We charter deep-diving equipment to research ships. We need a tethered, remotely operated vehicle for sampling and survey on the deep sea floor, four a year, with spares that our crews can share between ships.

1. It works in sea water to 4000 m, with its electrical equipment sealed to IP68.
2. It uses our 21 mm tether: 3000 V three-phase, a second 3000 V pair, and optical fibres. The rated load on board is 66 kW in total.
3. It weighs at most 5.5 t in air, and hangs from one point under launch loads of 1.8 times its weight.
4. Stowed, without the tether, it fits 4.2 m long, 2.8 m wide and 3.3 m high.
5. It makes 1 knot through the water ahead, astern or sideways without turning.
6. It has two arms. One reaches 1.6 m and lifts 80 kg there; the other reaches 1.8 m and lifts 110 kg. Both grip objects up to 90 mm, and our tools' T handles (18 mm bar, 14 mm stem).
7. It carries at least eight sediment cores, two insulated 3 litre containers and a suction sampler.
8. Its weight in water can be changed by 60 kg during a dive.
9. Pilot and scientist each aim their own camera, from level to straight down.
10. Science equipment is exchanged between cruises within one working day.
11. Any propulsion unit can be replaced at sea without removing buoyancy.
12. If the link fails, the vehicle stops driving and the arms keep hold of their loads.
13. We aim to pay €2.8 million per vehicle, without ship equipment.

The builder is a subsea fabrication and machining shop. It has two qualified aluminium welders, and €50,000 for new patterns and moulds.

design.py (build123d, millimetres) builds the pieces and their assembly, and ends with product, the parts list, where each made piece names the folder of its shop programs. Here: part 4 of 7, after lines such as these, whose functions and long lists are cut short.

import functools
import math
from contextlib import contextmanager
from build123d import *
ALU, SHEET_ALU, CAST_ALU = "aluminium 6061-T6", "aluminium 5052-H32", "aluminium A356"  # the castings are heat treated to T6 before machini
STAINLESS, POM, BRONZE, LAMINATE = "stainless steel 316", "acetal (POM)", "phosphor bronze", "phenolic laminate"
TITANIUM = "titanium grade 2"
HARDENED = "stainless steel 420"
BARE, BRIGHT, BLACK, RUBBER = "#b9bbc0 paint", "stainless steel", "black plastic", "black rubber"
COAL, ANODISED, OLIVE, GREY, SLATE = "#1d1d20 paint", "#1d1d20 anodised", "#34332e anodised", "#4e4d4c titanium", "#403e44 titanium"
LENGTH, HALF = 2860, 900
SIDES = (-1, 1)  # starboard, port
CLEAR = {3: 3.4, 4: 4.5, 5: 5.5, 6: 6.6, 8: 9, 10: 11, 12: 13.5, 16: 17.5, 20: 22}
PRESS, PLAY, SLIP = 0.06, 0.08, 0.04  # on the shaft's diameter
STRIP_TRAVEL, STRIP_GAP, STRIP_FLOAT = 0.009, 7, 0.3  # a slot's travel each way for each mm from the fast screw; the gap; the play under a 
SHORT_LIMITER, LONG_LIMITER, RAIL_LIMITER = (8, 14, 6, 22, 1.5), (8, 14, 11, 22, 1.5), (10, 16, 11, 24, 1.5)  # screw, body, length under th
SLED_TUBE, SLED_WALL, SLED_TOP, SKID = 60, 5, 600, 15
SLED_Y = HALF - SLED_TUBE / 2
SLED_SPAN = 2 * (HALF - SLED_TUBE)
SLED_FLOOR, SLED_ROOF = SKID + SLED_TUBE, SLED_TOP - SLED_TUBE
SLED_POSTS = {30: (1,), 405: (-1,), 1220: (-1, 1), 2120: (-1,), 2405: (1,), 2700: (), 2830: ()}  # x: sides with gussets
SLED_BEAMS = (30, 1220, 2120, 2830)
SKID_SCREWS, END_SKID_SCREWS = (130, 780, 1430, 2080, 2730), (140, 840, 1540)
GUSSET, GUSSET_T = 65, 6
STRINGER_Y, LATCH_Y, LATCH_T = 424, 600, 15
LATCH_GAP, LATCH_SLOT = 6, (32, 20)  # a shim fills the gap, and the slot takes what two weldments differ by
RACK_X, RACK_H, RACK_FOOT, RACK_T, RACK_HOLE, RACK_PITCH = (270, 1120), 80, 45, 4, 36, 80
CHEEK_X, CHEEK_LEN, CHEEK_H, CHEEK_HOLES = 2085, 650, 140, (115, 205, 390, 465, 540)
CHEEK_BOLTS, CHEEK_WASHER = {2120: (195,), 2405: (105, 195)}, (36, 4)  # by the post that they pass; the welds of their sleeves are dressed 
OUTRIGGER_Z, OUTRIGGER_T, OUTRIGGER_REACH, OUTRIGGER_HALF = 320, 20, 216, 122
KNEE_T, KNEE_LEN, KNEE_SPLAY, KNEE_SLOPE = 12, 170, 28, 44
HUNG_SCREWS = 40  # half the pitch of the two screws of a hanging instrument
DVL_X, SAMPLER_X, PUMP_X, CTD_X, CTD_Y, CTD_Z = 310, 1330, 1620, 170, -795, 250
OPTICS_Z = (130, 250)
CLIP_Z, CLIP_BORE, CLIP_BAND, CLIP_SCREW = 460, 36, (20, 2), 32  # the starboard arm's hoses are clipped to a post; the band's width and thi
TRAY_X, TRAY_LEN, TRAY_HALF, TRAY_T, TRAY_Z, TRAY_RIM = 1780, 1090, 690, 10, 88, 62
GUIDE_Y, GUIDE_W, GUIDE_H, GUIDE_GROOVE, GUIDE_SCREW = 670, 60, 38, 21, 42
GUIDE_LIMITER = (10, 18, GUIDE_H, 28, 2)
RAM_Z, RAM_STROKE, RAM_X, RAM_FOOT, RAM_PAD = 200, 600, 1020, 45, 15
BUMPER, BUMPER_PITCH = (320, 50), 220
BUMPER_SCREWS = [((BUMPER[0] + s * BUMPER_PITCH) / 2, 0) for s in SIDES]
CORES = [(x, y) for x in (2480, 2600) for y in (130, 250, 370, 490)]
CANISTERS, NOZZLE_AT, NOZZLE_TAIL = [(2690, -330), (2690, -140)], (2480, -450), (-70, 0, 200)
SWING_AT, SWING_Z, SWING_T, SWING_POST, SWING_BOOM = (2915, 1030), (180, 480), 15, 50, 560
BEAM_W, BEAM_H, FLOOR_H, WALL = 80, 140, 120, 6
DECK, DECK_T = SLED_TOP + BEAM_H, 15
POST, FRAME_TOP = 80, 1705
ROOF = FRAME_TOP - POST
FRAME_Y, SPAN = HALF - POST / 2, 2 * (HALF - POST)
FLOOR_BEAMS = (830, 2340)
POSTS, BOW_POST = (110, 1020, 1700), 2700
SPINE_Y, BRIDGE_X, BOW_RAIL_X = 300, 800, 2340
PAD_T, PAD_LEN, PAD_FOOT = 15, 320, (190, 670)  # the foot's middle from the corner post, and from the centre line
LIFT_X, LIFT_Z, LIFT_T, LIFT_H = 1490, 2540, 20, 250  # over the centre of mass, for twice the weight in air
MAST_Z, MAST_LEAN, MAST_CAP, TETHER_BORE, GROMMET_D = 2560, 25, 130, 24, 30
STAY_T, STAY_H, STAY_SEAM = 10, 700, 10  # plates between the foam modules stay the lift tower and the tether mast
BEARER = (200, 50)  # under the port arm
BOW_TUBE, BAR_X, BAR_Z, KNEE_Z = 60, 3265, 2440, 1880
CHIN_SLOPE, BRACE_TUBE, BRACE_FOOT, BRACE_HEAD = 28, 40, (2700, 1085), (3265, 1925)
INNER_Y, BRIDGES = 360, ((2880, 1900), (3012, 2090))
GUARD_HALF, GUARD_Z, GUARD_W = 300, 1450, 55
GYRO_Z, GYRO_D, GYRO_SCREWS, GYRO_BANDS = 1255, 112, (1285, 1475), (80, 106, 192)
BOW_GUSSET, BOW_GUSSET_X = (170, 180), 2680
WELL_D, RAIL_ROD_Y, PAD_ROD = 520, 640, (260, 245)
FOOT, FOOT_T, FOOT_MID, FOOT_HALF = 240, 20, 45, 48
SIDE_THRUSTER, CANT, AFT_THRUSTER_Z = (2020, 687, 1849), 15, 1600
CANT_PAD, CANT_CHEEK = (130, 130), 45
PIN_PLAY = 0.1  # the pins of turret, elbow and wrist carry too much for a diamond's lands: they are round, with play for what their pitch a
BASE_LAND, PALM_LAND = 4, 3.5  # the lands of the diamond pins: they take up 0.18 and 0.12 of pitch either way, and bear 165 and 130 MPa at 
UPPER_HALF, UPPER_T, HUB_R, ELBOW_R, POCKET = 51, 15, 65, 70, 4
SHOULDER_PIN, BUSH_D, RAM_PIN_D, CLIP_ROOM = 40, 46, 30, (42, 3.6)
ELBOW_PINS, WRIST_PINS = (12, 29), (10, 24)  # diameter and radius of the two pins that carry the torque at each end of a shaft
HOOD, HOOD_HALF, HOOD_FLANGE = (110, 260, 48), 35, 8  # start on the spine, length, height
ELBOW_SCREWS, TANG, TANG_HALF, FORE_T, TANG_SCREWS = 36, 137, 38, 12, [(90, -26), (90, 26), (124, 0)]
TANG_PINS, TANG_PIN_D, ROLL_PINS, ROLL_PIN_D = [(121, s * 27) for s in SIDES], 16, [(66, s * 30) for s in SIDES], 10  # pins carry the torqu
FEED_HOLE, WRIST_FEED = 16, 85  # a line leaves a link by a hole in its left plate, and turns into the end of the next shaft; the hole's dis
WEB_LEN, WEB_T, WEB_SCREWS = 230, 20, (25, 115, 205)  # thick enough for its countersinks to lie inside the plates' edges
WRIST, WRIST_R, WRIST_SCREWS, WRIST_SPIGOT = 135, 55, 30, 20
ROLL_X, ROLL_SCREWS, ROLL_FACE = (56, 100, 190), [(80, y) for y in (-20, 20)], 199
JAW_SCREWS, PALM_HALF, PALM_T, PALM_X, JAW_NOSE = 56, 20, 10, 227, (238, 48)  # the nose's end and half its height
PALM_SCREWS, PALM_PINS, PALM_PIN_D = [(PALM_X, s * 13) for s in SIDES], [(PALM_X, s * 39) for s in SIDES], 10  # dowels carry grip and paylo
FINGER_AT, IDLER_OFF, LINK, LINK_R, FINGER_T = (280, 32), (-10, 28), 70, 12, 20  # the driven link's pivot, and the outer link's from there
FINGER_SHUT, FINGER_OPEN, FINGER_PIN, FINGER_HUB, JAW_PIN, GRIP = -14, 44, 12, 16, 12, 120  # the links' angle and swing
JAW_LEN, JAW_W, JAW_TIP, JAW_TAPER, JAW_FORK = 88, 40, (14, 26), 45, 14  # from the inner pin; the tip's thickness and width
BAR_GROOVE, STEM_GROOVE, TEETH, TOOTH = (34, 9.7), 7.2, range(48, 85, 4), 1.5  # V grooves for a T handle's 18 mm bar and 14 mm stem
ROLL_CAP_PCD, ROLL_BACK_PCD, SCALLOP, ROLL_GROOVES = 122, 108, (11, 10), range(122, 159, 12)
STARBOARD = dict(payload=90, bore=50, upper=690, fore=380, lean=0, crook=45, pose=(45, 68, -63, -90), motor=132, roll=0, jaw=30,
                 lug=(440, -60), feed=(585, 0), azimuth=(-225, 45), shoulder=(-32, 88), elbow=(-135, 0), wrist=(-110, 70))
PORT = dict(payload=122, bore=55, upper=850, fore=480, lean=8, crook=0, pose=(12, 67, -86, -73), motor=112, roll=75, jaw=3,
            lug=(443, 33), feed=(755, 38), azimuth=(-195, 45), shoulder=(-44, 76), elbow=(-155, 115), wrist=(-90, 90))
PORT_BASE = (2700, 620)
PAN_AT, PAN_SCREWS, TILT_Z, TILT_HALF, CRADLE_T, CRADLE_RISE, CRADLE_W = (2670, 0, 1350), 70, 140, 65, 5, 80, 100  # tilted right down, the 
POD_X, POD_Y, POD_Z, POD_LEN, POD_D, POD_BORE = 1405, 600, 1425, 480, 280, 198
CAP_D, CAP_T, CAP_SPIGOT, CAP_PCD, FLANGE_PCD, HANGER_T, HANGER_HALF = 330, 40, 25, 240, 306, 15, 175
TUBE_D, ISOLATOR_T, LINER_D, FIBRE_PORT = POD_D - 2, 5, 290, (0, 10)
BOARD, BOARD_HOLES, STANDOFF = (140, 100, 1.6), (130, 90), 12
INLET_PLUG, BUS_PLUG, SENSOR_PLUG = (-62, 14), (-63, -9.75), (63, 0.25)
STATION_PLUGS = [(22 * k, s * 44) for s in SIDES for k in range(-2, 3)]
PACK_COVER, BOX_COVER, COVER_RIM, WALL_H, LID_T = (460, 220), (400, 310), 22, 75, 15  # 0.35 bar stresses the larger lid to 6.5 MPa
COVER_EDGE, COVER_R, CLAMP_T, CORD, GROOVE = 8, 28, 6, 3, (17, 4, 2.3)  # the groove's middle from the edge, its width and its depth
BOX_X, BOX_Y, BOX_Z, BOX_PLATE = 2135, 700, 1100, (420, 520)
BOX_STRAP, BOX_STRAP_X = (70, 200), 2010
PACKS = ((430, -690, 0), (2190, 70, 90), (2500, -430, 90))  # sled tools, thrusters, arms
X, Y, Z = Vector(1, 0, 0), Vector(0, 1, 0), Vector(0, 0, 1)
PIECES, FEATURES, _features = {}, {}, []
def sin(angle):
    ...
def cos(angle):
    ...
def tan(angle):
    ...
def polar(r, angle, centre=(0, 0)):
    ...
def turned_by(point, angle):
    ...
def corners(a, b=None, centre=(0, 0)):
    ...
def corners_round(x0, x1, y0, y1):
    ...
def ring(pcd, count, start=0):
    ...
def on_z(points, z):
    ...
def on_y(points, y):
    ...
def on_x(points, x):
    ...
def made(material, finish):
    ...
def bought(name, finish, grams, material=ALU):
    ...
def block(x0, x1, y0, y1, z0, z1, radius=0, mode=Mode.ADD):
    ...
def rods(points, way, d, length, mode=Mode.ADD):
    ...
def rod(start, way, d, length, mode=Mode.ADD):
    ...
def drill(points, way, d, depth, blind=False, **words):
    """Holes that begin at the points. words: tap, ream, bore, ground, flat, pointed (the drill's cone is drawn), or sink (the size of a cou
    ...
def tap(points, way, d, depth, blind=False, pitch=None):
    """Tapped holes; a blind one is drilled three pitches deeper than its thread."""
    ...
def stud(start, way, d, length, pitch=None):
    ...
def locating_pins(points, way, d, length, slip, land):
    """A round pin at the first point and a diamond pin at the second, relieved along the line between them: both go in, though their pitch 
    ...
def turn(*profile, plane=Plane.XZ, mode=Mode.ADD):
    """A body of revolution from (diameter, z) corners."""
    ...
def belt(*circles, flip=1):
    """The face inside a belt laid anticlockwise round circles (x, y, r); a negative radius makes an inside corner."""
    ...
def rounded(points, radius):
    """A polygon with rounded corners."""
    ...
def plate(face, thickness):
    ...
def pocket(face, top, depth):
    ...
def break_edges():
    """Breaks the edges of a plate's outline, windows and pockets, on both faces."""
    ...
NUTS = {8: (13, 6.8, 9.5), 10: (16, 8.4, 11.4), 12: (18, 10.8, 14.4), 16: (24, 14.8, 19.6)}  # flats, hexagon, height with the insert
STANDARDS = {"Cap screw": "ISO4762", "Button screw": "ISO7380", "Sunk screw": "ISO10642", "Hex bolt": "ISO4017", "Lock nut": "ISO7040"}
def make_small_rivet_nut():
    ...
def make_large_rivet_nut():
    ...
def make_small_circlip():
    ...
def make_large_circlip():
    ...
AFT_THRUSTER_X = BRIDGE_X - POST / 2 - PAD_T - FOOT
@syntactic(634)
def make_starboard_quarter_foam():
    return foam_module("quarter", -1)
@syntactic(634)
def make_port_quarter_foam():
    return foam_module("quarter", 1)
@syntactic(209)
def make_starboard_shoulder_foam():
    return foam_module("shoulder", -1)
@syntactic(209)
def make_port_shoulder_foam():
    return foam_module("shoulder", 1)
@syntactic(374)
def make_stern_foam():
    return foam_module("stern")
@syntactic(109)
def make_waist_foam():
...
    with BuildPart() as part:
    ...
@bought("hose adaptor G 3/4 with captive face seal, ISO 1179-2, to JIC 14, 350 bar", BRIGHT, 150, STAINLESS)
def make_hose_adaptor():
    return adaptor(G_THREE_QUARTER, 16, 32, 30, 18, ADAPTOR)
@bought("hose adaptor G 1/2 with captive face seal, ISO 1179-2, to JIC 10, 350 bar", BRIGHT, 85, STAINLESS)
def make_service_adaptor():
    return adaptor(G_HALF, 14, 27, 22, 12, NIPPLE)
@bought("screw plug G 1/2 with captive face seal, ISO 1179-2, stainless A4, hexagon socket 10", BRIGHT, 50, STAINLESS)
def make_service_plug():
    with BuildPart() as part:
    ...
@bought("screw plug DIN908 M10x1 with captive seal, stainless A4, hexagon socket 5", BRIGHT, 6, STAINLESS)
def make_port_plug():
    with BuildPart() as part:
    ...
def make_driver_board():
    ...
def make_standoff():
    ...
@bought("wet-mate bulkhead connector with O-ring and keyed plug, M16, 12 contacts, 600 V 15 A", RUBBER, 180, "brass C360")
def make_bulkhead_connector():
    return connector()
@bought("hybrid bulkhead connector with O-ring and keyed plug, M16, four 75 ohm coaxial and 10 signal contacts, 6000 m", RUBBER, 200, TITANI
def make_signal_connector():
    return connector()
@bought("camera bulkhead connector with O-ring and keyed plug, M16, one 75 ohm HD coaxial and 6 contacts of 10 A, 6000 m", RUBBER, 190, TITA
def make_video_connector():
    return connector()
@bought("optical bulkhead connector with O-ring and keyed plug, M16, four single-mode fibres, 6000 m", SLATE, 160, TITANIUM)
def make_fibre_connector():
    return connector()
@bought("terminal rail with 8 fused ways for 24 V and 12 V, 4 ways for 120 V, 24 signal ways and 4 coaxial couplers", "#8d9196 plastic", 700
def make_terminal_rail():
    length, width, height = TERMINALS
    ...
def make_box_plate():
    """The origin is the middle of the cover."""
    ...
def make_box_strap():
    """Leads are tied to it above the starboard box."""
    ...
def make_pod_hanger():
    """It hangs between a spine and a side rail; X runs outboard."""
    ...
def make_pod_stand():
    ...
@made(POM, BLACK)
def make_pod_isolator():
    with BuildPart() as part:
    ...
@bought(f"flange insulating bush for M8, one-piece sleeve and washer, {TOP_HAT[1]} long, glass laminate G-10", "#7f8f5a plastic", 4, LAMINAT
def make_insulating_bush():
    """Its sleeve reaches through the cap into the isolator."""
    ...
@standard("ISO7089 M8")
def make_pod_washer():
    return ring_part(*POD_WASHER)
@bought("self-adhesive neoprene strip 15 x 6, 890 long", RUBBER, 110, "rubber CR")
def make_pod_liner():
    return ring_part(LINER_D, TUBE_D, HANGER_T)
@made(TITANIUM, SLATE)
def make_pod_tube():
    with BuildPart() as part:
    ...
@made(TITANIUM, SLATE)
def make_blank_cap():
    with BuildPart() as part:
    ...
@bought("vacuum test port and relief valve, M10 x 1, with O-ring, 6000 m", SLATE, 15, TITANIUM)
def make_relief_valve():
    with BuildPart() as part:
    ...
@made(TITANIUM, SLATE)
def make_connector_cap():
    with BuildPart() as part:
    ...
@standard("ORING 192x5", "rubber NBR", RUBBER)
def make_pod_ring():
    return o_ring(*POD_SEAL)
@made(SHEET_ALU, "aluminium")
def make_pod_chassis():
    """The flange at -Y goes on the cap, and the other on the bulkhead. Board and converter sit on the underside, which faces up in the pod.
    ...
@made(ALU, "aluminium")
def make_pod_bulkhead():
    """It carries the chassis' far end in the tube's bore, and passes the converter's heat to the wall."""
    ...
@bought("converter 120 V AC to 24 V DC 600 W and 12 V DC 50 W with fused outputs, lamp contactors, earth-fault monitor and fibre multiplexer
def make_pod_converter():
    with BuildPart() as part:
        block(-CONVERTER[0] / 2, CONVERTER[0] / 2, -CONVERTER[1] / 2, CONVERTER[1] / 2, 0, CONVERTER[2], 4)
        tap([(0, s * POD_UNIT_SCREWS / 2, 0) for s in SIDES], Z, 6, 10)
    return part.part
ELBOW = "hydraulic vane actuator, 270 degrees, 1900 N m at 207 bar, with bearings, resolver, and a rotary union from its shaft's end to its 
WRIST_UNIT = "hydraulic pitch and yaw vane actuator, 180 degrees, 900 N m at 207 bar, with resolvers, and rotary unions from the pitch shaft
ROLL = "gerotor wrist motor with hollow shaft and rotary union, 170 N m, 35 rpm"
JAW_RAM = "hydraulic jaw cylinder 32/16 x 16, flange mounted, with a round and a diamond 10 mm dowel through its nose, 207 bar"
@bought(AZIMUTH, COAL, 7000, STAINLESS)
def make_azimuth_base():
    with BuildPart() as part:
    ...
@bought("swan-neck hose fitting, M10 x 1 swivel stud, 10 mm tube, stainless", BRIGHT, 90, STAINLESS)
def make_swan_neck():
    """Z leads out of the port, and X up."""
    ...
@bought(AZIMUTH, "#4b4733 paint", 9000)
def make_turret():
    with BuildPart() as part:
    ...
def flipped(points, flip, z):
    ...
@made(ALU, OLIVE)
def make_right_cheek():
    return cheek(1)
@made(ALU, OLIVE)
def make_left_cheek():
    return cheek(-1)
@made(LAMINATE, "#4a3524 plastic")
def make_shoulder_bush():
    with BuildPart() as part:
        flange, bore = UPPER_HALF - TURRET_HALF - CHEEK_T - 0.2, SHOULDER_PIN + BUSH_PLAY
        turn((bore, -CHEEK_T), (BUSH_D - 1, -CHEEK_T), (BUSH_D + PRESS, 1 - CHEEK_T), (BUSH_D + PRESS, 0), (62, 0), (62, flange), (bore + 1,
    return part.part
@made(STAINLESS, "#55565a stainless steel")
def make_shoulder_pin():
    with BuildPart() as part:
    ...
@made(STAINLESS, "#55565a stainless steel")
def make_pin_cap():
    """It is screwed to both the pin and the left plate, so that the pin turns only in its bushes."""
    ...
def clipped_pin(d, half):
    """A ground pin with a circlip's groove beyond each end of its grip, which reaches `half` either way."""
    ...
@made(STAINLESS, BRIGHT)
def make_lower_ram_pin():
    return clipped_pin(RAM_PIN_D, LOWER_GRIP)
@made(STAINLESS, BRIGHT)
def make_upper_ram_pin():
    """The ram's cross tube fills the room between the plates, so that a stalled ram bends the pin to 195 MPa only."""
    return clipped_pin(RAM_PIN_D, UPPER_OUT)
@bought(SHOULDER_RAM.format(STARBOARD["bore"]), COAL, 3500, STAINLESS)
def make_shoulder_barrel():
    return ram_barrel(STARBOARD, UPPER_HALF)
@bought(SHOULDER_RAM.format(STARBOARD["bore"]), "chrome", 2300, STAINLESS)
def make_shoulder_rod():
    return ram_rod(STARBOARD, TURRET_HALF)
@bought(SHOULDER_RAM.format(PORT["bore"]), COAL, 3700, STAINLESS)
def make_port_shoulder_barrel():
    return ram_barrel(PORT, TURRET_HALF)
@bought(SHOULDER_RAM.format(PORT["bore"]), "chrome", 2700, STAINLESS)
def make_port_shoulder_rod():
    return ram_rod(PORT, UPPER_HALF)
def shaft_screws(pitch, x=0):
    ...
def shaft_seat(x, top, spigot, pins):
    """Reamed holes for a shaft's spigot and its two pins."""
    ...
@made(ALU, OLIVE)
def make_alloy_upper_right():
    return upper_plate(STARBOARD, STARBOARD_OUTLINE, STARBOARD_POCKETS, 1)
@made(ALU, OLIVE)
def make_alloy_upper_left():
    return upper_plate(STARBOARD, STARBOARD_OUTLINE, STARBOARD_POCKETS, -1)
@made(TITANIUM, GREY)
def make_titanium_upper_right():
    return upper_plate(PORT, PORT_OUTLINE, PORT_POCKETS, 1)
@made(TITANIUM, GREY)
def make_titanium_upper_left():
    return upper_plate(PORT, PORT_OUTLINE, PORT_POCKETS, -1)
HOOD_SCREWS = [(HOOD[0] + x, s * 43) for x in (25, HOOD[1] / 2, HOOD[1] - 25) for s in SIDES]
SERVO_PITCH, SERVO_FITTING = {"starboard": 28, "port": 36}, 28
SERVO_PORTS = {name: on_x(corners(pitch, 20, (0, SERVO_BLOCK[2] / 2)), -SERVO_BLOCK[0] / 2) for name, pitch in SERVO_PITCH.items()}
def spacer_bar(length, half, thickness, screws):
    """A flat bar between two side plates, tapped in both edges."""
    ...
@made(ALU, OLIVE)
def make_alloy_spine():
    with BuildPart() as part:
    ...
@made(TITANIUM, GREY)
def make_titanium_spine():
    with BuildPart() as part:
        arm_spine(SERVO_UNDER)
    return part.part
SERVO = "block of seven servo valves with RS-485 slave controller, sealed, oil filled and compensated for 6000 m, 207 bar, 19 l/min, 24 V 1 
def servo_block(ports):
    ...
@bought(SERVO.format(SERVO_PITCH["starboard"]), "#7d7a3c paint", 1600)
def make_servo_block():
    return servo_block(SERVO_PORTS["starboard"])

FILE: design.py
@bought(SERVO.format(SERVO_PITCH["port"]), "#7d7a3c paint", 1600)
def make_port_servo_block():
    return servo_block(SERVO_PORTS["port"])


@made(ALU, OLIVE)
def make_valve_hood():
    """A guard only. It is open toward the shoulder, and goes on over the hoses."""
    start, length, height = HOOD
    with BuildPart() as part:
        block(start, start + length, -UPPER_HALF, UPPER_HALF, 0, HOOD_FLANGE)
        block(start, start + length, -HOOD_HALF, HOOD_HALF, HOOD_FLANGE, height)
        pocket(rounded(corners_round(start - 24, start + length - 6, 6 - HOOD_HALF, HOOD_HALF - 6), 11), height - 6, height - 6)
        drill(on_z(HOOD_SCREWS, HOOD_FLANGE), -Z, CLEAR[6], HOOD_FLANGE)
    return part.part


def actuator_shaft(d, half, spigot, thickness, pitch, screw, pins):
    """A shaft along Y, with a thrust collar, a spigot, two pins and four tapped holes at each end."""
    with BuildPart() as part:
        rod((0, -half, 0), Y, d, 2 * half)
        for side in SIDES:
            rod((0, side * half, 0), -side * Y, d + 8, 1.9)
            rod((0, side * half, 0), side * Y, spigot - SLIP, thickness)
            rods([(s * pins[1], side * half, 0) for s in SIDES], side * Y, pins[0] - PIN_PLAY, thickness)
            tap(on_y(shaft_screws(pitch), side * half), -side * Y, screw, 22)
    return part.part


@bought(ELBOW, OLIVE, 4900, TITANIUM)
def make_elbow_case():
    with BuildPart() as part:
        rod((0, 2 - UPPER_HALF, 0), Y, 2 * ELBOW_R - 2, 2 * UPPER_HALF - 4)
        block(0, TANG, -TANG_HALF, TANG_HALF, -42, 42)
        rod((0, -UPPER_HALF, 0), Y, 70.1, 2 * UPPER_HALF, Mode.SUBTRACT)
        rods(on_y(TANG_PINS, -TANG_HALF - FORE_T), Y, TANG_PIN_D - PIN_PLAY, 2 * (TANG_HALF + FORE_T))
        tap(on_y(TANG_SCREWS, -TANG_HALF), Y, 10, 2 * TANG_HALF)
    return part.part


@bought(ELBOW, BRIGHT, 2600, STAINLESS)
def make_elbow_shaft():
    return actuator_shaft(70, UPPER_HALF, 24, UPPER_T, ELBOW_SCREWS, 10, ELBOW_PINS)


CROOK = (105, 165, 45)  # the starboard forearm's outer corner and its radius


def web_places(arm):
    """Start and heading of each web's middle line."""
    if arm["crook"]:
        x, y, r = CROOK
        heading = math.degrees(math.atan2(-y, arm["fore"] - x) + math.asin((WRIST_R - r) / math.hypot(arm["fore"] - x, y)))
        return [(polar(r - WEB_T / 2, heading + 90, polar(20, heading, (x, y))), heading)]
    return [((165, s * (WRIST_R - WEB_T / 2)), 0) for s in SIDES]


STARBOARD_FORE_POCKETS = [[(122, 38), (190, 18), (200, 128), (134, 166)], [(205, 14), (330, -22), (330, 38), (215, 118)]]
PORT_FORE_POCKETS = [[(x, -24), (x + 130, -24), (x + 130, 24), (x, 24)] for x in (150, 295)]


def fore_plate(arm, pockets, flip):
    crook, length = arm["crook"], arm["fore"]
    root = [(*turned_by((ELBOW_R + 11, s * (WRIST_R - 8)), crook), 8) for s in (1, -1)]
    with BuildPart() as part:
        plate(belt(*root, (length, 0, WRIST_R), *([CROOK] if crook else []), flip=flip), FORE_T)
        for points in pockets:
            pocket(rounded([(x, flip * y) for x, y in points][::flip], 8), FORE_T, POCKET)
        break_edges()
        drill(flipped([turned_by(p, crook) for p in TANG_SCREWS], flip, FORE_T), -Z, CLEAR[10], FORE_T, sink=10)
        drill(flipped([turned_by(p, crook) for p in TANG_PINS], flip, FORE_T), -Z, TANG_PIN_D, FORE_T, ream=True)
        drill(flipped([polar(x, heading, start) for start, heading in web_places(arm) for x in WEB_SCREWS], flip, FORE_T), -Z, CLEAR[8], FORE_T, sink=8)
        shaft_seat(length, FORE_T, WRIST_SPIGOT, WRIST_PINS)
        if flip < 0 or not crook:
            drill([(length - WRIST_FEED, 0, FORE_T)], -Z, FEED_HOLE, FORE_T)
        drill(flipped(shaft_screws(WRIST_SCREWS, length), flip, FORE_T), -Z, CLEAR[8], FORE_T)
    return part.part


@made(ALU, OLIVE)
def make_alloy_fore_right():
    return fore_plate(STARBOARD, STARBOARD_FORE_POCKETS, 1)


@made(ALU, OLIVE)
def make_alloy_fore_left():
    return fore_plate(STARBOARD, STARBOARD_FORE_POCKETS, -1)


@made(TITANIUM, GREY)
def make_titanium_fore_plate():
    return fore_plate(PORT, PORT_FORE_POCKETS, 1)


def web():
    with BuildPart() as part:
        spacer_bar(WEB_LEN, TANG_HALF, WEB_T, WEB_SCREWS)
    return part.part


@made(ALU, OLIVE)
def make_alloy_web():
    return web()


@made(TITANIUM, GREY)
def make_titanium_web():
    return web()


@bought(WRIST_UNIT, OLIVE, 4700, TITANIUM)
def make_wrist_case():
    half = TANG_HALF - 2
    with BuildPart() as part:
        rod((0, -half, 0), Y, 2 * WRIST_R - 2, 2 * half)
        block(0, WRIST, 2 - half, half - 2, 2 - half, half - 2)
        rod((WRIST, 0, -half), Z, 2 * WRIST_R - 2, 2 * half)
        rod((0, -half, 0), Y, 56.1, 2 * half, Mode.SUBTRACT)
        rod((WRIST, 0, -half), Z, 56.1, 2 * half, Mode.SUBTRACT)
    return part.part


@bought(WRIST_UNIT, BRIGHT, 1200, STAINLESS)
def make_wrist_shaft():
    return actuator_shaft(56, TANG_HALF, WRIST_SPIGOT, FORE_T, WRIST_SCREWS, 8, WRIST_PINS)


@made(ALU, OLIVE)
def make_yaw_plate():
    with BuildPart() as part:
        plate(belt((0, 0, 44), (ROLL_X[1] - 9, -34, 8), (ROLL_X[1] - 9, 34, 8)), FORE_T)
        shaft_seat(0, FORE_T, WRIST_SPIGOT, WRIST_PINS)
        drill(on_z(shaft_screws(WRIST_SCREWS), FORE_T), -Z, CLEAR[8], FORE_T)
        drill(on_z(ROLL_SCREWS, FORE_T), -Z, CLEAR[10], FORE_T, sink=10)
        drill(on_z(ROLL_PINS, FORE_T), -Z, ROLL_PIN_D, FORE_T, ream=True)
    return part.part


ALONG_X = Plane((0, 0, 0), x_dir=Y, z_dir=-Z)


ROLL_CAP_SCREWS, ROLL_BACK_SCREWS = ring(ROLL_CAP_PCD, 10), [polar(ROLL_BACK_PCD / 2, a + s * 18) for a in (0, 180) for s in SIDES]


def roll_case(*outside):
    start, neck, end = ROLL_X
    turn((0, neck), *outside, (70.1, end), (70.1, 160), (80.2, 160), (80.2, 150), (70.1, 150), (70.1, 120), (0, 120), plane=ALONG_X)
    block(start, neck, -40, 40, -TANG_HALF, TANG_HALF, 8)
    rods(on_z(ROLL_PINS, -TANG_HALF - FORE_T), Z, ROLL_PIN_D - PIN_PLAY, 2 * (TANG_HALF + FORE_T))
    tap(on_z(ROLL_SCREWS, -TANG_HALF), Z, 10, 2 * TANG_HALF)


@bought(ROLL, OLIVE, 3900)
def make_ribbed_roll_case():
    """Its front cap is chamfered and screwed on in scallops, and each flank has four cooling grooves."""
    (_, neck, end), d, (scallop, deep) = ROLL_X, STARBOARD["motor"], SCALLOP
    with BuildPart() as part:
        roll_case((d - 12, neck), (d, neck + 6), (d, 171), (d - 2, 172), (d, 173), (d, end - deep), (d - 2 * deep, end))
        rods([(x, s * (d / 2 - 0.5), -d / 2) for x in ROLL_GROOVES for s in SIDES], Z, 8, d, Mode.SUBTRACT)
        drill(on_x(ROLL_CAP_SCREWS, end), -X, scallop, deep)
        tap(on_x(ROLL_CAP_SCREWS, end - deep), -X, 5, 14)
        tap(on_x(ROLL_BACK_SCREWS, neck), X, 5, 14)
    return part.part


@bought(ROLL, BRIGHT, 3900, TITANIUM)
def make_plain_roll_case():
    (_, neck, end), d = ROLL_X, PORT["motor"]
    with BuildPart() as part:
        roll_case((d, neck), (d, neck + 16), (100, neck + 20), (100, end))
    return part.part


@bought(ROLL, BRIGHT, 1600, STAINLESS)
def make_roll_shaft():
    with BuildPart() as part:
        turn((0, 120.1), (70, 120.1), (70, 150.1), (80, 150.1), (80, 159.9), (70, 159.9), (70, ROLL_X[2] + 0.1), (98, ROLL_X[2] + 0.1), (98, ROLL_FACE), (50, ROLL_FACE),
             (50, 135), (0, 135), plane=ALONG_X)
        tap(on_x(corners(JAW_SCREWS), ROLL_FACE), -X, 6, 8.5)
    return part.part


JAW_LEVER = FINGER_AT[1] - JAW_PIN

CROSSHEAD, CROSSHEAD_HALF, FORK_HALF = (-30, -18, 10), 21, FINGER_T / 2 + 0.3  # its back, the floor of its fork and its front, from the pins


def jaw_shift(angle):
    return JAW_LEVER * tan(angle - FINGER_OPEN / 2)


@bought(JAW_RAM, COAL, 1400, STAINLESS)
def make_jaw_barrel():
    with BuildPart() as part:
        turn((0, 140), (49.9, 140), (49.9, ROLL_FACE), (98, ROLL_FACE), (98, ROLL_FACE + 8), (0, ROLL_FACE + 8), plane=ALONG_X)
        block(ROLL_FACE + 8, JAW_NOSE[0], -PALM_HALF, PALM_HALF, -JAW_NOSE[1], JAW_NOSE[1])
        locating_pins(on_y(PALM_PINS, -PALM_HALF - PALM_T), Y, PALM_PIN_D, 2 * (PALM_HALF + PALM_T), SLIP / 2, PALM_LAND)
        rod((160 + jaw_shift(0), 0, 0), X, 32, 16 + 2 * jaw_shift(FINGER_OPEN), Mode.SUBTRACT)
        rod((170, 0, 0), X, 16.1, 70, Mode.SUBTRACT)
        drill(on_x(corners(JAW_SCREWS), ROLL_FACE), X, CLEAR[6], 8)
        tap(on_y(PALM_SCREWS, -PALM_HALF), Y, 8, 2 * PALM_HALF)
    return part.part


@bought(JAW_RAM, "chrome", 250, STAINLESS)
def make_jaw_rod():
    back = FINGER_AT[0] + CROSSHEAD[0]
    with BuildPart() as part:
        rod((160, 0, 0), X, 31.9, 16)
        rod((176, 0, 0), X, 16, back - 176)
        stud((back, 0, 0), X, 12, 12)
    return part.part


@made(STAINLESS, BRIGHT)
def make_crosshead():
    """The rod's axis is Z, and the pins lie along Y."""
    back, floor, front = CROSSHEAD
    with BuildPart() as part:
        block(-CROSSHEAD_HALF, CROSSHEAD_HALF, 1 - PALM_HALF, PALM_HALF - 1, back, front)
        block(-CROSSHEAD_HALF, CROSSHEAD_HALF, -FORK_HALF, FORK_HALF, floor, front, mode=Mode.SUBTRACT)
        tap([(0, 0, back)], Z, 12, floor - back)
        drill([(s * JAW_PIN, 1 - PALM_HALF, 0) for s in SIDES], Y, 9.97, 2 * PALM_HALF - 2, ream=True)  # an undersize reamer, so that the dowels stay
    return part.part


# Each finger rides on two parallel links, so that its face stays parallel to the other's: 104 mm open, 1.7 kN of grip
IDLER_AT = (FINGER_AT[0] + IDLER_OFF[0], FINGER_AT[1] + IDLER_OFF[1])
TAIL_HEADING = -90 - FINGER_OPEN / 2 - FINGER_SHUT
JAW_FACE = -FINGER_AT[1] - LINK * sin(FINGER_SHUT)
LINK_EYES = [(0, 0, FINGER_T), (LINK, 0, FINGER_T)]


@made(ALU, OLIVE)
def make_palm():
    x, z = IDLER_AT
    with BuildPart() as part:
        plate(belt((*PALM_PINS[0], 13), (x, -z, 13), (305, -12, 6), (305, 12, 6), (x, z, 13), (*PALM_PINS[1], 13)), PALM_T)
        drill(on_z(PALM_PINS, PALM_T), -Z, PALM_PIN_D, PALM_T, ream=True)
        drill(on_z(PALM_SCREWS, PALM_T), -Z, CLEAR[8], PALM_T, sink=8)
        drill([(x, s * z, PALM_T) for x, z in (FINGER_AT, IDLER_AT) for s in SIDES], -Z, FINGER_PIN, PALM_T, ream=True)
    return part.part


def link_slot():
    with BuildSketch(mode=Mode.PRIVATE) as slot:
        with Locations(polar(JAW_LEVER + 12, TAIL_HEADING)):
            SlotOverall(38, 10.15, rotation=TAIL_HEADING)
    return slot.sketch.face()


def link_blank():
    tail = [(*turned_by((JAW_LEVER + 6, s * (LINK_R - 3)), TAIL_HEADING), 3) for s in SIDES]
    return belt((0, 0, LINK_R), *tail, (*polar((LINK_R + 5) / sin(TAIL_HEADING / -2), TAIL_HEADING / 2), -5), (LINK, 0, LINK_R))


@made(HARDENED, BRIGHT)
def make_drive_link():
    """Its pivot is the origin; the slotted tail takes a pin of the crosshead."""
    with BuildPart() as part:
        plate(link_blank(), FINGER_T)
        pocket(link_slot(), FINGER_T, FINGER_T)
        drill(LINK_EYES, -Z, FINGER_HUB, FINGER_T, ground=True)
    return part.part


@made(STAINLESS, "#55565a stainless steel")
def make_outer_link():
    with BuildPart() as part:
        plate(belt((0, 0, LINK_R), (LINK, 0, LINK_R)), FINGER_T)
        drill(LINK_EYES, -Z, FINGER_HUB, FINGER_T, ream=True)
    return part.part


def finger_outline():
    return belt((0, JAW_FACE + LINK_R, LINK_R), (JAW_LEN, JAW_FACE, 0), (JAW_LEN - 4, JAW_FACE + JAW_TIP[0] - 4, 4), (*IDLER_OFF, LINK_R))


def v_groove(plane, stations, depth, reach):
    """Right-angled grooves in the finger's face, square to the plane."""
    with BuildSketch(plane) as section:
        with Locations(*[(u, JAW_FACE) for u in stations]):
            Polygon((-depth, 0), (depth, 0), (0, depth), align=None)
    extrude(section.sketch, amount=reach, mode=Mode.SUBTRACT)


@made(STAINLESS, BRIGHT)
def make_finger():
    """The origin is on the drive link's pin, which lies along Z, and the face looks toward -Y. The crossed grooves lock a T handle, and the teeth hold rock."""
    half = JAW_W / 2
    with BuildPart() as part:
        extrude(finger_outline(), amount=half, both=True)
        with BuildSketch(Plane.XZ):
            for s in SIDES:
                Polygon(*[(JAW_TAPER, s * half), (JAW_LEN, s * JAW_TIP[1] / 2), (JAW_LEN, s * half)][::s], align=None)
        extrude(amount=JAW_LEN, both=True, mode=Mode.SUBTRACT)
        block(-JAW_LEN, JAW_FORK, -JAW_LEN, JAW_LEN, -FORK_HALF, FORK_HALF, mode=Mode.SUBTRACT)
        v_groove(Plane.XY.offset(-half), BAR_GROOVE[:1], BAR_GROOVE[1], JAW_W)
        v_groove(Plane.XY.offset(-half), TEETH, TOOTH, JAW_W)
        v_groove(Plane((JAW_LEN, 0, 0), x_dir=Z, z_dir=-X), [0], STEM_GROOVE, JAW_LEN - BAR_GROOVE[0])
        drill(on_z([(0, 0), IDLER_OFF], half), -Z, FINGER_PIN, JAW_W, ream=True)
    return part.part


@made(BRONZE, "bronze")
def make_finger_hub():
    return ring_part(FINGER_HUB + PRESS, FINGER_PIN + SLIP, 2 * PALM_HALF - 0.4)


@made(BRONZE, "bronze")
def make_link_bush():
    return ring_part(FINGER_HUB + PRESS, FINGER_PIN + SLIP, FINGER_T)


@made(STAINLESS, BRIGHT)
def make_finger_pin():
    return clipped_pin(FINGER_PIN, PALM_HALF + PALM_T)


@made(STAINLESS, BRIGHT)
def make_knuckle_pin():
    return clipped_pin(FINGER_PIN, JAW_W / 2)


@bought("hardened dowel pin 10 m6 x 35, martensitic stainless, ISO 8734", BRIGHT, 21, HARDENED)
def make_crosshead_pin():
    return ring_part(10.01, 0, 35)


# =====================================================================================================================
# Layout: where each copy stands, what it is joined to, and the order in which it goes in
# =====================================================================================================================
PLACES, BODIES, JOINS, JOINTS, LOOPS, DRIVES, TOOLS, CABLES = {}, {"vehicle": []}, [], [], [], [], [], []
ORDER = []
_steps = [ORDER]


def listed(vector, digits=3):
    return [round(v, digits) + 0.0 for v in vector]

class Site:
    """A frame of reference on one body."""

    def __init__(self, frame=Location(), body="vehicle"):
        self.frame, self.body = frame, body

    def at(self, origin=(0, 0, 0), z=Z, x=None, body=None):
        x = x or (X if abs(Vector(z).normalized().X) < 0.999 else Y)
        z = Vector(z).normalized()
        return Site(self.frame * Location(Plane(Vector(origin), x_dir=x - z * x.dot(z), z_dir=z)), body or self.body)

    def headed(self, origin, heading, body=None):
        return self.at(origin, Z, Vector(polar(1, heading)), body)

    def raised(self, x, z, angle, body=None):
        return self.at((x, 0, z), Z * cos(angle) - X * sin(angle), X * cos(angle) + Z * sin(angle), body)

    def point(self, p=(0, 0, 0)):
        return (self.frame * Pos(Vector(p))).position

    def way(self, v):
        return self.point(v) - self.point()

    def copy(self, name):
        PLACES.setdefault(name, []).append(self.frame)
        copy = f"{name}-{len(PLACES[name])}"
        BODIES.setdefault(self.body, []).append(copy)
        return copy

    def step(self, copies, *moves):
        """The moves lead from the copies' place outward."""
        moves = [self.way(m) for m in moves]
        how = {"from": listed(moves[0].normalized(), 6), "travel": round(moves[0].length)} if len(moves) == 1 else {"path": [listed(m) for m in moves]}
        _steps[-1].append({"put": list(copies), **(how if moves else {})})

    def put(self, make, origin=(0, 0, 0), z=Z, x=None, via=(), **joins):
        """via: the way out, in this frame. joins: kind=copies."""
        copy = self.at(origin, z, x).copy(make.piece)
        self.step([copy], *([via] if isinstance(via, Vector) else via))
        for kind, others in joins.items():
            JOINS.extend([copy, other, kind] for other in ([others] if isinstance(others, str) else others))
        return copy

    def unit(self, parts, *moves):
        """Parts (site, function) that go in together, such as the two halves of a bought unit."""
        copies = [site.copy(make.piece) for site, make in parts]
        self.step(copies, *moves)
        return copies

    def screws(self, points, out, d, length=0, kind="Cap screw", then=(), splay=None):
        """Screws whose heads bear at the points and face `out`; nuts, if they have no length.
        then: further moves on the way out. splay: they go in one by one, and come so far in from the side."""
        size = f"M{d}x{length}" if length else f"M{d}"
        PIECES[f"{kind} {size}"] = {"bought": f"{STANDARDS[kind]} {size}", "material": STAINLESS, "finish": BRIGHT}
        copies, draw = [self.at(p, out).copy(f"{kind} {size}") for p in points], out * ((length or NUTS[d][2]) + 5)
        if splay is None:
            return self.step(copies, draw, *then)
        middle = sum(map(Vector, points), Vector()) / len(points)
        for copy, p in zip(copies, points):
            self.step([copy], draw, *([(Vector(p) - middle).normalized() * splay] if splay else []), *then)

    def nuts(self, points, out, d, **way):
        self.screws(points, out, d, kind="Lock nut", **way)

    def set_in(self, make, points, out, kind, tube, travel=30):
        """Rivet nuts or sleeves, each joined to that copy of the tube whose axis passes nearest."""
        copies = self.unit([(self.at(p, out) if kind == "crimp" else self.at(p, Y if out.Z else Z, -out), make) for p in points], out * travel)
        for copy, p in zip(copies, points):
            offsets = [math.hypot(*tuple((frame.inverse() * Pos(self.point(p))).position)[1:]) for frame in PLACES[tube.piece]]
            JOINS.append([copy, f"{tube.piece}-{offsets.index(min(offsets)) + 1}", kind])

    def rivet_nuts(self, points, out, d, tube):
        self.set_in({8: make_small_rivet_nut, 10: make_large_rivet_nut}[d], points, out, "crimp", tube)

    def sleeves(self, make, points, out, tube):
        self.set_in(make, points, out, "weld", tube, POST + 10)

    def clipped(self, make, origin, d, half):
        """A pin along Y with its two circlips."""
        pin = self.put(make, origin, Y, via=Y * (2 * half + 30))
        for s in SIDES:
            self.put({FINGER_PIN: make_small_circlip, RAM_PIN_D: make_large_circlip}[d], Vector(origin) + Y * s * (half + 0.15), Y * s, via=Y * s * 15, snap=pin)

    @contextmanager
    def group(self, name, *moves):
        """What is put inside is built aside, and goes in as one."""
        _steps.append([])
        yield
        steps = _steps.pop()
        _steps[-1].append({"group": name, "steps": steps})
        self.step([f"@{name}"], *moves)

    def joint(self, name, on, axis, span=None, drive=None, kind="hinge", **words):
        """This site's body moves on another. drive: its two copies, rated and peak load, and speed."""
        JOINTS.append({"name": name, "type": kind, "on": on.body, "moves": self.body, "at": listed(self.point()), "axis": listed(self.way(axis), 6),
                       **({"range": listed(span, 2)} if span else {}), **words})
        if drive:
            DRIVES.append({"joint": name, "by": list(drive[0]), "rated": drive[1], "peak": drive[2], "speed": drive[3]})


VEHICLE = Site()
SIDE_NAME = {-1: "starboard", 1: "port"}
LATCHES = [(s * LATCH_Y, SLED_TOP - SLED_TUBE / 2) for s in SIDES]


def build_sled():
    put, low, high = VEHICLE.put, SKID + SLED_TUBE / 2, SLED_TOP - SLED_TUBE / 2
    keel = {-1: put(make_sled_keel, (0, -SLED_Y, low))}
    floor = {x: put(make_sled_floor_beam, (x, -SLED_SPAN / 2, low), Z, Y, Z * 100, weld=keel[-1]) for x in SLED_BEAMS}
    keel[1] = put(make_sled_keel, (0, SLED_Y, low), via=Y * 100, weld=list(floor.values()))
    for x in RACK_X:
        put(make_perforated_rail, (x, 0, SLED_FLOOR + RACK_H / 2), X, Y, Z * 100, weld=list(keel.values()))
    put(make_ram_pad, (SLED_BEAMS[1], 0, SLED_FLOOR), via=Z * 50, weld=floor[SLED_BEAMS[1]])
    special = {(SLED_BEAMS[0], -1): make_sled_instrument_post, (SLED_BEAMS[-1], -1): make_sled_arm_post}
    bolted = dict(zip(CHEEK_BOLTS, (make_aft_cheek_post, make_middle_cheek_post)))
    post = {(x, s): put(special.get((x, s), bolted.get(x, make_sled_post)), (x, s * SLED_Y, SLED_FLOOR), Y if (x, s) in special else s * Y, Z, Z * 150, weld=keel[s])
            for x in SLED_POSTS for s in SIDES}
    rail = {s: put(make_sled_rail, (0, s * SLED_Y, high), via=Z * 100, weld=[post[x, s] for x in SLED_POSTS]) for s in SIDES}
    roof = [put(make_sled_roof_beam, (x, -SLED_SPAN / 2, high), Z, Y, Z * 100, weld=list(rail.values())) for x in SLED_BEAMS]
    for e in SIDES:
        VEHICLE.sleeves(make_latch_sleeve, on_x(LATCHES, LENGTH * (e > 0)), X * e, make_sled_roof_beam)
    for s in SIDES:
        for bay, make in enumerate((make_aft_stringer, make_middle_stringer)):
            put(make, (SLED_BEAMS[bay] + SLED_TUBE / 2, s * STRINGER_Y, high), via=Z * 100, weld=roof[bay:bay + 2])
        for x, ways in SLED_POSTS.items():
            for way in ways:
                for z, up, tube in ((SLED_FLOOR, 1, keel[s]), (SLED_ROOF, -1, rail[s])):
                    normal = (X * way).cross(Z * up)
                    put(make_sled_gusset, Vector(x + way * SLED_TUBE / 2, s * (HALF - 15), z) - normal * GUSSET_T / 2, normal, X * way, Y * s * 60, weld=[post[x, s], tube])
        put(make_sled_cheek, (CHEEK_X, s * (SLED_SPAN / 2 - GUSSET_T / 2) + GUSSET_T / 2, SLED_FLOOR), -Y, X, [Z * 100, Y * -s * 200],
            weld=[post[x, s] for x in SLED_POSTS if CHEEK_X < x < CHEEK_X + CHEEK_LEN])
        for x, heights in CHEEK_BOLTS.items():
            VEHICLE.sleeves(make_short_sleeve, [(x, s * HALF, z) for z in heights], Y * s, bolted[x])
    corner, knee_z = post[SLED_BEAMS[-1], -1], SLED_FLOOR + KNEE_H / 2
    knees = [put(make_front_knee, (LENGTH, -SLED_Y + 2, knee_z), Z, Vector(polar(1, -KNEE_SPLAY)), X * 100, weld=corner),
             put(make_side_knee, (SLED_BEAMS[-1] - 2, -HALF, knee_z), Z, Vector(polar(1, KNEE_SPLAY - 90)), Y * -100, weld=corner)]
    put(make_outrigger, (LENGTH, -HALF, OUTRIGGER_Z), Z, X - Y, (X - Y) * 100, weld=[corner, *knees])
    shelves = [put(make, (*SWING_AT, z), via=Y * 100, weld=post[SLED_BEAMS[-1], 1]) for make, z in zip((make_lower_swing_shelf, make_upper_swing_shelf), SWING_Z)]
    for s in SIDES:
        fit_strip(VEHICLE.at((0, s * SLED_Y, SKID / 2), -Z), make_side_skid, SKID, SKID_SCREWS, make_short_limiter, make_sled_keel)
        bolts = [(x, z) for x, heights in CHEEK_BOLTS.items() for z in heights]
        VEHICLE.unit([(VEHICLE.at(p, Y * s), make_cheek_washer) for p in on_y(bolts, s * HALF)], Y * s * 20)
        VEHICLE.screws(on_y(bolts, s * (HALF + CHEEK_WASHER[1])), Y * s, 12, 90)
        VEHICLE.nuts(on_y(bolts, s * (SLED_SPAN / 2 - GUSSET_T)), Y * -s, 12, then=[Y * -s * 100])
    for x in SLED_BEAMS[::3]:
        fit_strip(VEHICLE.at((x, STRIP_GAP - SLED_SPAN / 2, SKID / 2), -Z, Y), make_end_skid, SKID, END_SKID_STATIONS, make_short_limiter, make_sled_floor_beam)
    return shelves


def fit_strip(site, make, thickness, stations, make_limiter, tube=None):
    (d, _, length, _, height), screw = {make_short_limiter: (SHORT_LIMITER, 25), make_long_limiter: (LONG_LIMITER, 30), make_rail_limiter: (RAIL_LIMITER, 40)}[make_limiter]
    seats = [(x, 0) for x in stations]
    if tube:
        site.rivet_nuts(on_z(seats, -thickness / 2), Z, d, tube)
    site.put(make, via=Z * 50)
    site.unit([(site.at(p), make_limiter) for p in on_z(seats, -thickness / 2)], Z * 30)
    site.screws(on_z(seats, length + height - thickness / 2), Z, d, screw, "Button screw")


def fit_drawer():
    for s in SIDES:
        seats = [(x, s * (GUIDE_Y + GUIDE_SCREW)) for x in SLED_BEAMS[1:]]
        VEHICLE.rivet_nuts(on_z(seats, SLED_FLOOR), Z, 10, make_sled_floor_beam)
        VEHICLE.put(make_drawer_guide, (GUIDE_X if s > 0 else LENGTH, s * GUIDE_Y, SLED_FLOOR), Z, X * s, [Z * 150, X * 1800])
        VEHICLE.unit([(VEHICLE.at(p), make_guide_limiter) for p in on_z(seats, SLED_FLOOR)], Z * 50)
        VEHICLE.screws(on_z(seats, SLED_FLOOR + GUIDE_H + GUIDE_LIMITER[4]), Z, 10, 60)
    barrel, drawer = VEHICLE.at((RAM_X, 0, RAM_Z)), VEHICLE.at((RAM_X, 0, RAM_Z), body="drawer")
    ram = VEHICLE.unit([(barrel, make_drawer_barrel), (drawer, make_drawer_rod)], Z * 100, X * 1900)
    VEHICLE.screws([(SLED_BEAMS[1], s * RAM_FOOT, SLED_FLOOR + RAM_PAD + 12) for s in SIDES], Z, 10, 25)
    tray = VEHICLE.at((TRAY_X, 0, TRAY_Z), body="drawer")
    with tray.group("drawer tray", X * 1150):
        floor, rim = tray.put(make_drawer_floor), TRAY_T + TRAY_RIM / 2
        ends = [tray.put(make_drawer_back, (0, 0, TRAY_T), X, Y, Z * 50, weld=floor), tray.put(make_drawer_front, (TRAY_LEN - TRAY_T / 2, -TRAY_RIM_Y, rim), X, Y, Z * 50, weld=floor)]
        for s in SIDES:
            tray.put(make_drawer_side, (TRAY_T, s * (TRAY_RIM_Y - TRAY_T / 2), rim), Y, X, Z * 100, weld=[floor, *ends])
        bumper = tray.at((TRAY_LEN + SKID / 2, -BUMPER[0] / 2, rim), X, Y)
        bumper.put(make_drawer_bumper, via=Z * 50)
        bumper.screws(on_z(BUMPER_SCREWS, SKID / 2), Z, 8, 25, "Sunk screw")
        for make, points in ((make_push_core, CORES), (make_sample_canister, CANISTERS), (make_suction_nozzle, [NOZZLE_AT])):
            for x, y in points:
                tray.put(make, (x - TRAY_X, y, TRAY_T), via=Z * 400)
            tray.screws([(x - TRAY_X, y, 0) for x, y in points], -Z, 8, 30, "Sunk screw")
    tray.screws([(TRAY_T, 0, RAM_Z - TRAY_Z)], X, 12, 30)
    drawer.joint("drawer", VEHICLE, X, (0, RAM_STROKE), (ram, 1700, 2800, 100), "slide")


def fit_swing_arm(lower_shelf):
    pivot, arm = VEHICLE.at((*SWING_AT, 0)), VEHICLE.at((*SWING_AT, 0), body="swing arm")
    seat, top, boom_z = SWING_Z[0] + SWING_T, SWING_Z[1] + SWING_T, SWING_Z[0] + 70
    pivot.put(make_swing_bush, (0, 0, seat), via=Z * 40, press=lower_shelf)
    with arm.group("swing arm", Y * 200):
        post = arm.put(make_swing_post, (0, 0, seat + 3), -X, Z)
        arm.put(make_swing_boom, (-SWING_POST / 2, 0, boom_z), Z, -X, X * -50, weld=post)
        for x in (SWING_BOOM - 230, SWING_BOOM - 110):
            arm.put(make_push_core, (-SWING_POST / 2 - x, 0, boom_z + BRACE_TUBE / 2), via=Z * 400)
            arm.screws([(-SWING_POST / 2 - x, 0, boom_z - BRACE_TUBE / 2)], -Z, 8, 60)
    arm.put(make_swing_pivot, (0, 0, seat + 3), via=Z * -50)
    drive = pivot.unit([(pivot.at((0, 0, top)), make_swing_actuator), (arm.at((0, 0, top)), make_swing_actuator_shaft)], Z * 100)
    pivot.screws(on_z(corners(PAN_SCREWS), top + 12), Z, 8, 25)
    arm.put(make_swing_pin, (0, -SWING_POST / 2, seat + 3 + SWING_LEN - 22), Y, via=Y * 60, press=post)
    arm.joint("swing arm", VEHICLE, -Z, (0, 170), (drive, 160, 200, 30))


HOSE_CLIP = VEHICLE.at((max(CHEEK_BOLTS), -HALF, CLIP_Z), -Y)


def fit_sled_instruments():
    for make, x in ((make_doppler_log, DVL_X), (make_suction_sampler, SAMPLER_X), (make_suction_pump, PUMP_X)):
        site = VEHICLE.at((x, -STRINGER_Y, SLED_ROOF))
        site.rivet_nuts([(s * HUNG_SCREWS, 0, 0) for s in SIDES], -Z, 10, make_aft_stringer if x < SLED_BEAMS[1] else make_middle_stringer)
        site.put(make, via=[Y * 200, Z * 450])
        site.screws([(s * HUNG_SCREWS, 0, -8) for s in SIDES], -Z, 10, 30, "Hex bolt", then=[Y * 130])
    for x, tube in ((DVL_X, make_aft_stringer), (PUMP_X, make_middle_stringer)):
        site = VEHICLE.at((x + HUNG_SCREWS, STRINGER_Y, SLED_ROOF), -Z)
        VEHICLE.rivet_nuts([site.point()], -Z, 10, tube)
        site.put(make_anode, via=Z * 60)
        site.screws([(0, 0, 12)], Z, 10, 30)
    VEHICLE.rivet_nuts([(SLED_BEAMS[0], -SLED_SPAN / 2, CTD_Z + k * 18) for k in SIDES], Y, 8, make_sled_instrument_post)
    VEHICLE.rivet_nuts([(0, -SLED_Y, z) for z in OPTICS_Z], -X, 8, make_sled_instrument_post)
    site = VEHICLE.at((CTD_X, CTD_Y, CTD_Z))
    with site.group("CTD", Y * 150, Z * 100, X * 80, Z * 450):
        site.put(make_ctd_clamp, via=Z * 300, clamp=site.put(make_ctd_probe))
        site.screws([(*CTD_EAR, 0)], Y, 8, 35)
        site.nuts([(CTD_EAR[0], -CTD_EAR[1], 0)], -Y, 8)
    VEHICLE.screws([(SLED_BEAMS[0], 14 - SLED_SPAN / 2, CTD_Z + k * 18) for k in SIDES], Y, 8, 35)
    VEHICLE.put(make_transmissometer, (0, -SLED_Y - 40, OPTICS_Z[0]), via=X * -100)
    VEHICLE.screws([(-10, -SLED_Y, z) for z in OPTICS_Z], -X, 8, 30)
    HOSE_CLIP.rivet_nuts([(0, CLIP_SCREW, 0)], Z, 8, make_middle_cheek_post)
    HOSE_CLIP.put(make_hose_clip, via=Z * 50)
    HOSE_CLIP.screws([(0, CLIP_SCREW, CLIP_BAND[1])], Z, 8, 20, "Button screw")


def level_thrusters():
    """Name, side and end (-1 aft, 1 forward) of each, and the corner of its pad."""
    return [(f"{SIDE_NAME[s]} {name} thruster", s, end, Vector(x - end * POST / 2, s * SPAN / 2, ROOF))
            for name, end, x in (("aft", -1, POSTS[0]), ("bow", 1, BOW_POST)) for s in SIDES]


def thruster_site(origin, axis, foot):
    return VEHICLE.at(origin, axis, axis.cross(foot))


def side_thruster(s):
    x, y, z = SIDE_THRUSTER
    return thruster_site((x, s * y, z), Vector(0, -s * sin(CANT), cos(CANT)), Vector(0, -s * cos(CANT), -sin(CANT)))


AFT_THRUSTER = thruster_site((AFT_THRUSTER_X, 0, AFT_THRUSTER_Z), Z, X)


def weld_frame():
    put, base, top = VEHICLE.put, SLED_TOP + BEAM_H / 2, ROOF + POST / 2
    beam = {-1: put(make_side_beam, (0, -FRAME_Y, base))}
    ends = {e: put(make_end_beam, (LENGTH / 2 + e * (LENGTH - BEAM_W) / 2, -e * SPAN / 2, base), Z, Y * e, Z * 150, weld=beam[-1]) for e in SIDES}
    floor = [put(make_lift_beam if x == LIFT_X else make_floor_beam, (x, -SPAN / 2, DECK - DECK_T - FLOOR_H / 2), Z, Y, Z * 150, weld=beam[-1]) for x in (*FLOOR_BEAMS, LIFT_X)]
    beam[1] = put(make_side_beam, (LENGTH, FRAME_Y, base), Z, -X, Y * 100, weld=[*ends.values(), *floor])
    bearer = put(make_arm_bearer, (BEARER_X, PORT_BASE[1], DECK - DECK_T - BEARER[1] / 2), via=Z * 100, weld=[floor[1], ends[1]])
    deck = put(make_deck, (0, 0, DECK - DECK_T), via=Z * 100, weld=[*floor, bearer, *beam.values(), *ends.values()])
    for e in SIDES:
        for s in SIDES:
            put(make_latch_lug, (LENGTH / 2 + e * (LENGTH / 2 - SLED_TUBE - LATCH_GAP), s * LATCH_Y, SLED_TOP - SLED_TUBE / 2), X * -e, Y * -e, Z * -100, weld=ends[e])
    for s in SIDES:
        put(make_pod_stand, (POD_X + POD_LEN - HANGER_T, s * POD_Y, POD_Z), X, Y, Z * 900, weld=deck)
        stand = box_site(s).put(make_box_plate, via=Y * 900, weld=deck)
        if s < 0:
            box_site(s).put(make_box_strap, (BOX_STRAP_X - BOX_X, DECK - BOX_Z + BOX_PLATE[1], 0), via=Y * 50, weld=stand)
    post = {(x, s): put(make_side_post, (x, s * FRAME_Y, DECK), X * s, Z, Y * s * 100, weld=beam[s]) for x in POSTS for s in SIDES}
    bow = {s: put(make_bow_post, (BOW_POST, s * FRAME_Y, DECK), Y * s, Z, Y * s * 100, weld=beam[s]) for s in SIDES}
    VEHICLE.sleeves(make_long_sleeve, [(BOW_POST, -HALF, z) for z in GYRO_SCREWS], -Y, make_bow_post)
    lift = {s: put(make_lift_post, (LIFT_X, s * SPINE_Y, DECK - DECK_T), Y * s, Z, Z * 1000, weld=floor[-1]) for s in SIDES}
    cheeks = [put(make_lift_cheek, (LIFT_X + e * POST / 2, 0, ROOF - LIFT_H), X * e, Y * e, Z * 300, weld=list(lift.values())) for e in SIDES]
    tower = put(make_lift_tower, (LIFT_X, 0, LIFT_Z), X, -Z, Z * 300, weld=cheeks)
    rail = {(s, -1): put(make_top_rail, (POSTS[1 + s] + s * POST / 2, s * FRAME_Y, top), Z, X * -s, Z * 100, weld=[post[x, s] for x in POSTS]) for s in SIDES}
    rail |= {(s, 1): put(make_bow_rail, (BOW_RAIL_X, s * FRAME_Y, top), via=Z * 100, weld=bow[s]) for s in SIDES}
    cross = [put(make_cross_rail, (x, -SPAN / 2, top), Z, Y, Z * 100, weld=list(bow.values()) if x == BOW_POST else [rail[s, -1] for s in SIDES])
             for x in (*POSTS, BOW_POST)]
    spines = {(s, k): put(make, (POSTS[k] + POST / 2, s * SPINE_Y, top), via=Z * 100, weld=cross[k:k + 2] + [lift[s]] * (k == 1))
              for s in SIDES for k, make in enumerate((make_aft_spine, make_middle_spine, make_bow_spine))}
    for s in SIDES:
        put(make_pod_hanger, (POD_X + ISOLATOR_T + HANGER_T * (s < 0), s * POD_Y, POD_Z), X * s, Y * s, Z * 500, weld=[rail[s, -1], spines[s, 1]])
    bridge = put(make_thruster_bridge, (BRIDGE_X, POST / 2 - SPINE_Y, top), Z, Y, Z * 100, weld=[spines[s, 0] for s in SIDES])
    AFT_THRUSTER.put(make_upright_pad, (0, -FOOT, FOOT_MID), -Y, X, Z * 150, weld=bridge)
    for _, s, end, corner in level_thrusters():
        up = end * s
        pad = put(make_thruster_pad, corner + Z * PAD_T * (up < 0), Z * up, X * -end, Z * 100, weld=[rail[s, end], spines[s, 1 + end], cross[0 if end < 0 else 3]])
        put(make_rod_boss, corner + Vector(-end * PAD_ROD[0], -s * PAD_ROD[1], PAD_T), X, Z, Z * 100, weld=pad)
    for s in SIDES:
        cheeks = [put(make_cant_cheek, (SIDE_THRUSTER[0] + k * CANT_CHEEK - s * PAD_T / 2, 0, FRAME_TOP), X * s, Y * s, Y * s * 100, weld=spines[s, 2]) for k in SIDES]
        side_thruster(s).put(make_upright_pad, (0, -FOOT, FOOT_MID), -Y, X, Y * 100, weld=cheeks)
    mast = put(make_tether_mast, (POSTS[1], 0, FRAME_TOP), -X, Z, Z * 100, weld=cross[1])
    put(make_lift_web, (POSTS[1] + POST / 2, STAY_T / 2, FRAME_TOP), -Y, X, Y * 100, weld=[mast, tower])
    for s in SIDES:
        for x, post, foot in ((POSTS[1], mast, cross[1]), (LIFT_X, tower, spines[s, 1])):
            put(make_lift_stay, (x - s * STAY_T / 2, s * POST / 2, FRAME_TOP), X * s, Y * s, Y * s * 100, weld=[post, foot])
    MAST_TOP.put(make_mast_cap, via=Z * 50, weld=mast)
    uprights = []
    for s in SIDES:
        chin = chin_site(s).put(make_chin_rail, via=Y * s * 100, weld=bow[s])
        put(make_bow_gusset, (BOW_GUSSET_X, s * (HALF + GUSSET_T / 2) + GUSSET_T / 2, FRAME_TOP - 5), -Y, X, Y * s * 50, weld=[rail[s, 1], bow[s]])
        uprights.append(put(make_bow_upright, (BAR_X, s * BOW_Y, KNEE_Z), -X, Z, X * 100, weld=chin))
        brace_site(s).put(make_bow_brace, via=Y * s * 100, weld=[bow[s], uprights[-1]])
    light_bar = put(make_light_bar, (BAR_X, -BAR_LEN / 2, BAR_Z), Z, Y, Z * 100, weld=uprights)
    VEHICLE.sleeves(make_short_sleeve, [(BAR_X, y, BAR_Z + BOW_TUBE / 2) for y in BAR_BOLTS], Z, make_light_bar)
    inner = [VEHICLE.at((0, s * INNER_Y, 0)).raised(BOW_FACE, top, INNER_SLOPE).put(make_inner_bow_post, via=Z * -200, weld=[cross[3], light_bar]) for s in SIDES]
    for x, z in BRIDGES:
        put(make_camera_bridge, (x, 0, z), via=X * 450, weld=inner)
    hanger = put(make_camera_post, (BOW_POST, 0, PAN_AT[2] + PAD_T), X, Z, Z * -100, weld=cross[3])
    put(make_camera_shelf, PAN_AT, via=Z * -50, weld=hanger)
    put(make_camera_guard, (BOW_FACE, 0, GUARD_Z), X, Y, X * 50, weld=cross[3])
    put(make_guard_hoop, (BAR_X + BOW_TUBE / 2, 0, BAR_Z), X, -Z, X * 50, weld=light_bar)


MAST_TOP = VEHICLE.raised(POSTS[1], MAST_Z, -MAST_LEAN)


def chin_site(s):
    return VEHICLE.at((0, s * BOW_Y, 0)).raised(BOW_FACE, FRAME_TOP - BOW_TUBE / 2 / cos(CHIN_SLOPE), CHIN_SLOPE)


def brace_site(s):
    return VEHICLE.at((0, s * (HALF + BRACE_TUBE / 2), 0)).raised(*polar(-25, BRACE_SLOPE, BRACE_FOOT), BRACE_SLOPE)


def box_site(s):
    return VEHICLE.at((BOX_X, s * BOX_Y, BOX_Z), Y * s, X * -s)


def fit_board(site):
    """A driver board on four standoffs; the site lies on the face that carries them. Gives its plugs: 24 V, RS-485, sensors and stations."""
    holes = corners(*BOARD_HOLES)
    site.unit([(site.at((x, y, 0)), make_standoff) for x, y in holes], Z * 20)
    site.put(make_driver_board, (0, 0, STANDOFF), via=Z * 30)
    site.screws(on_z(holes, STANDOFF + BOARD[2]), Z, 3, 8)
    return [gland(site, p, Z) for p in on_z([INLET_PLUG, BUS_PLUG, SENSOR_PLUG, *STATION_PLUGS], PLUG_Z)]


def fit_cover(site, size, cord, wall, lid, frame):
    for make, z in ((cord, -GROOVE[2] / 2), (wall, 0), (cord, WALL_H - GROOVE[2] / 2), (lid, WALL_H), (frame, WALL_H + LID_T)):
        site.put(make, (0, 0, z), via=Z * (WALL_H + 30))
    site.screws(on_z(cover_screws(size), WALL_H + LID_T + CLAMP_T), Z, 6, 110)


def on_deck(make, at, screws, d, length, *moves, height=FOOT_PLATE, **way):
    site = VEHICLE.headed((*at[:2], DECK), at[2] if len(at) > 2 else 0)
    VEHICLE.unit([(site, make)], *moves)
    site.screws(on_z(screws, height), Z, d, length, **way)


def pack_site(k):
    x, y, heading = PACKS[k]
    return VEHICLE.headed((x, y, DECK), heading)


def pod_site(s):
    return VEHICLE.at((POD_X, s * POD_Y, POD_Z), -X, -Y)
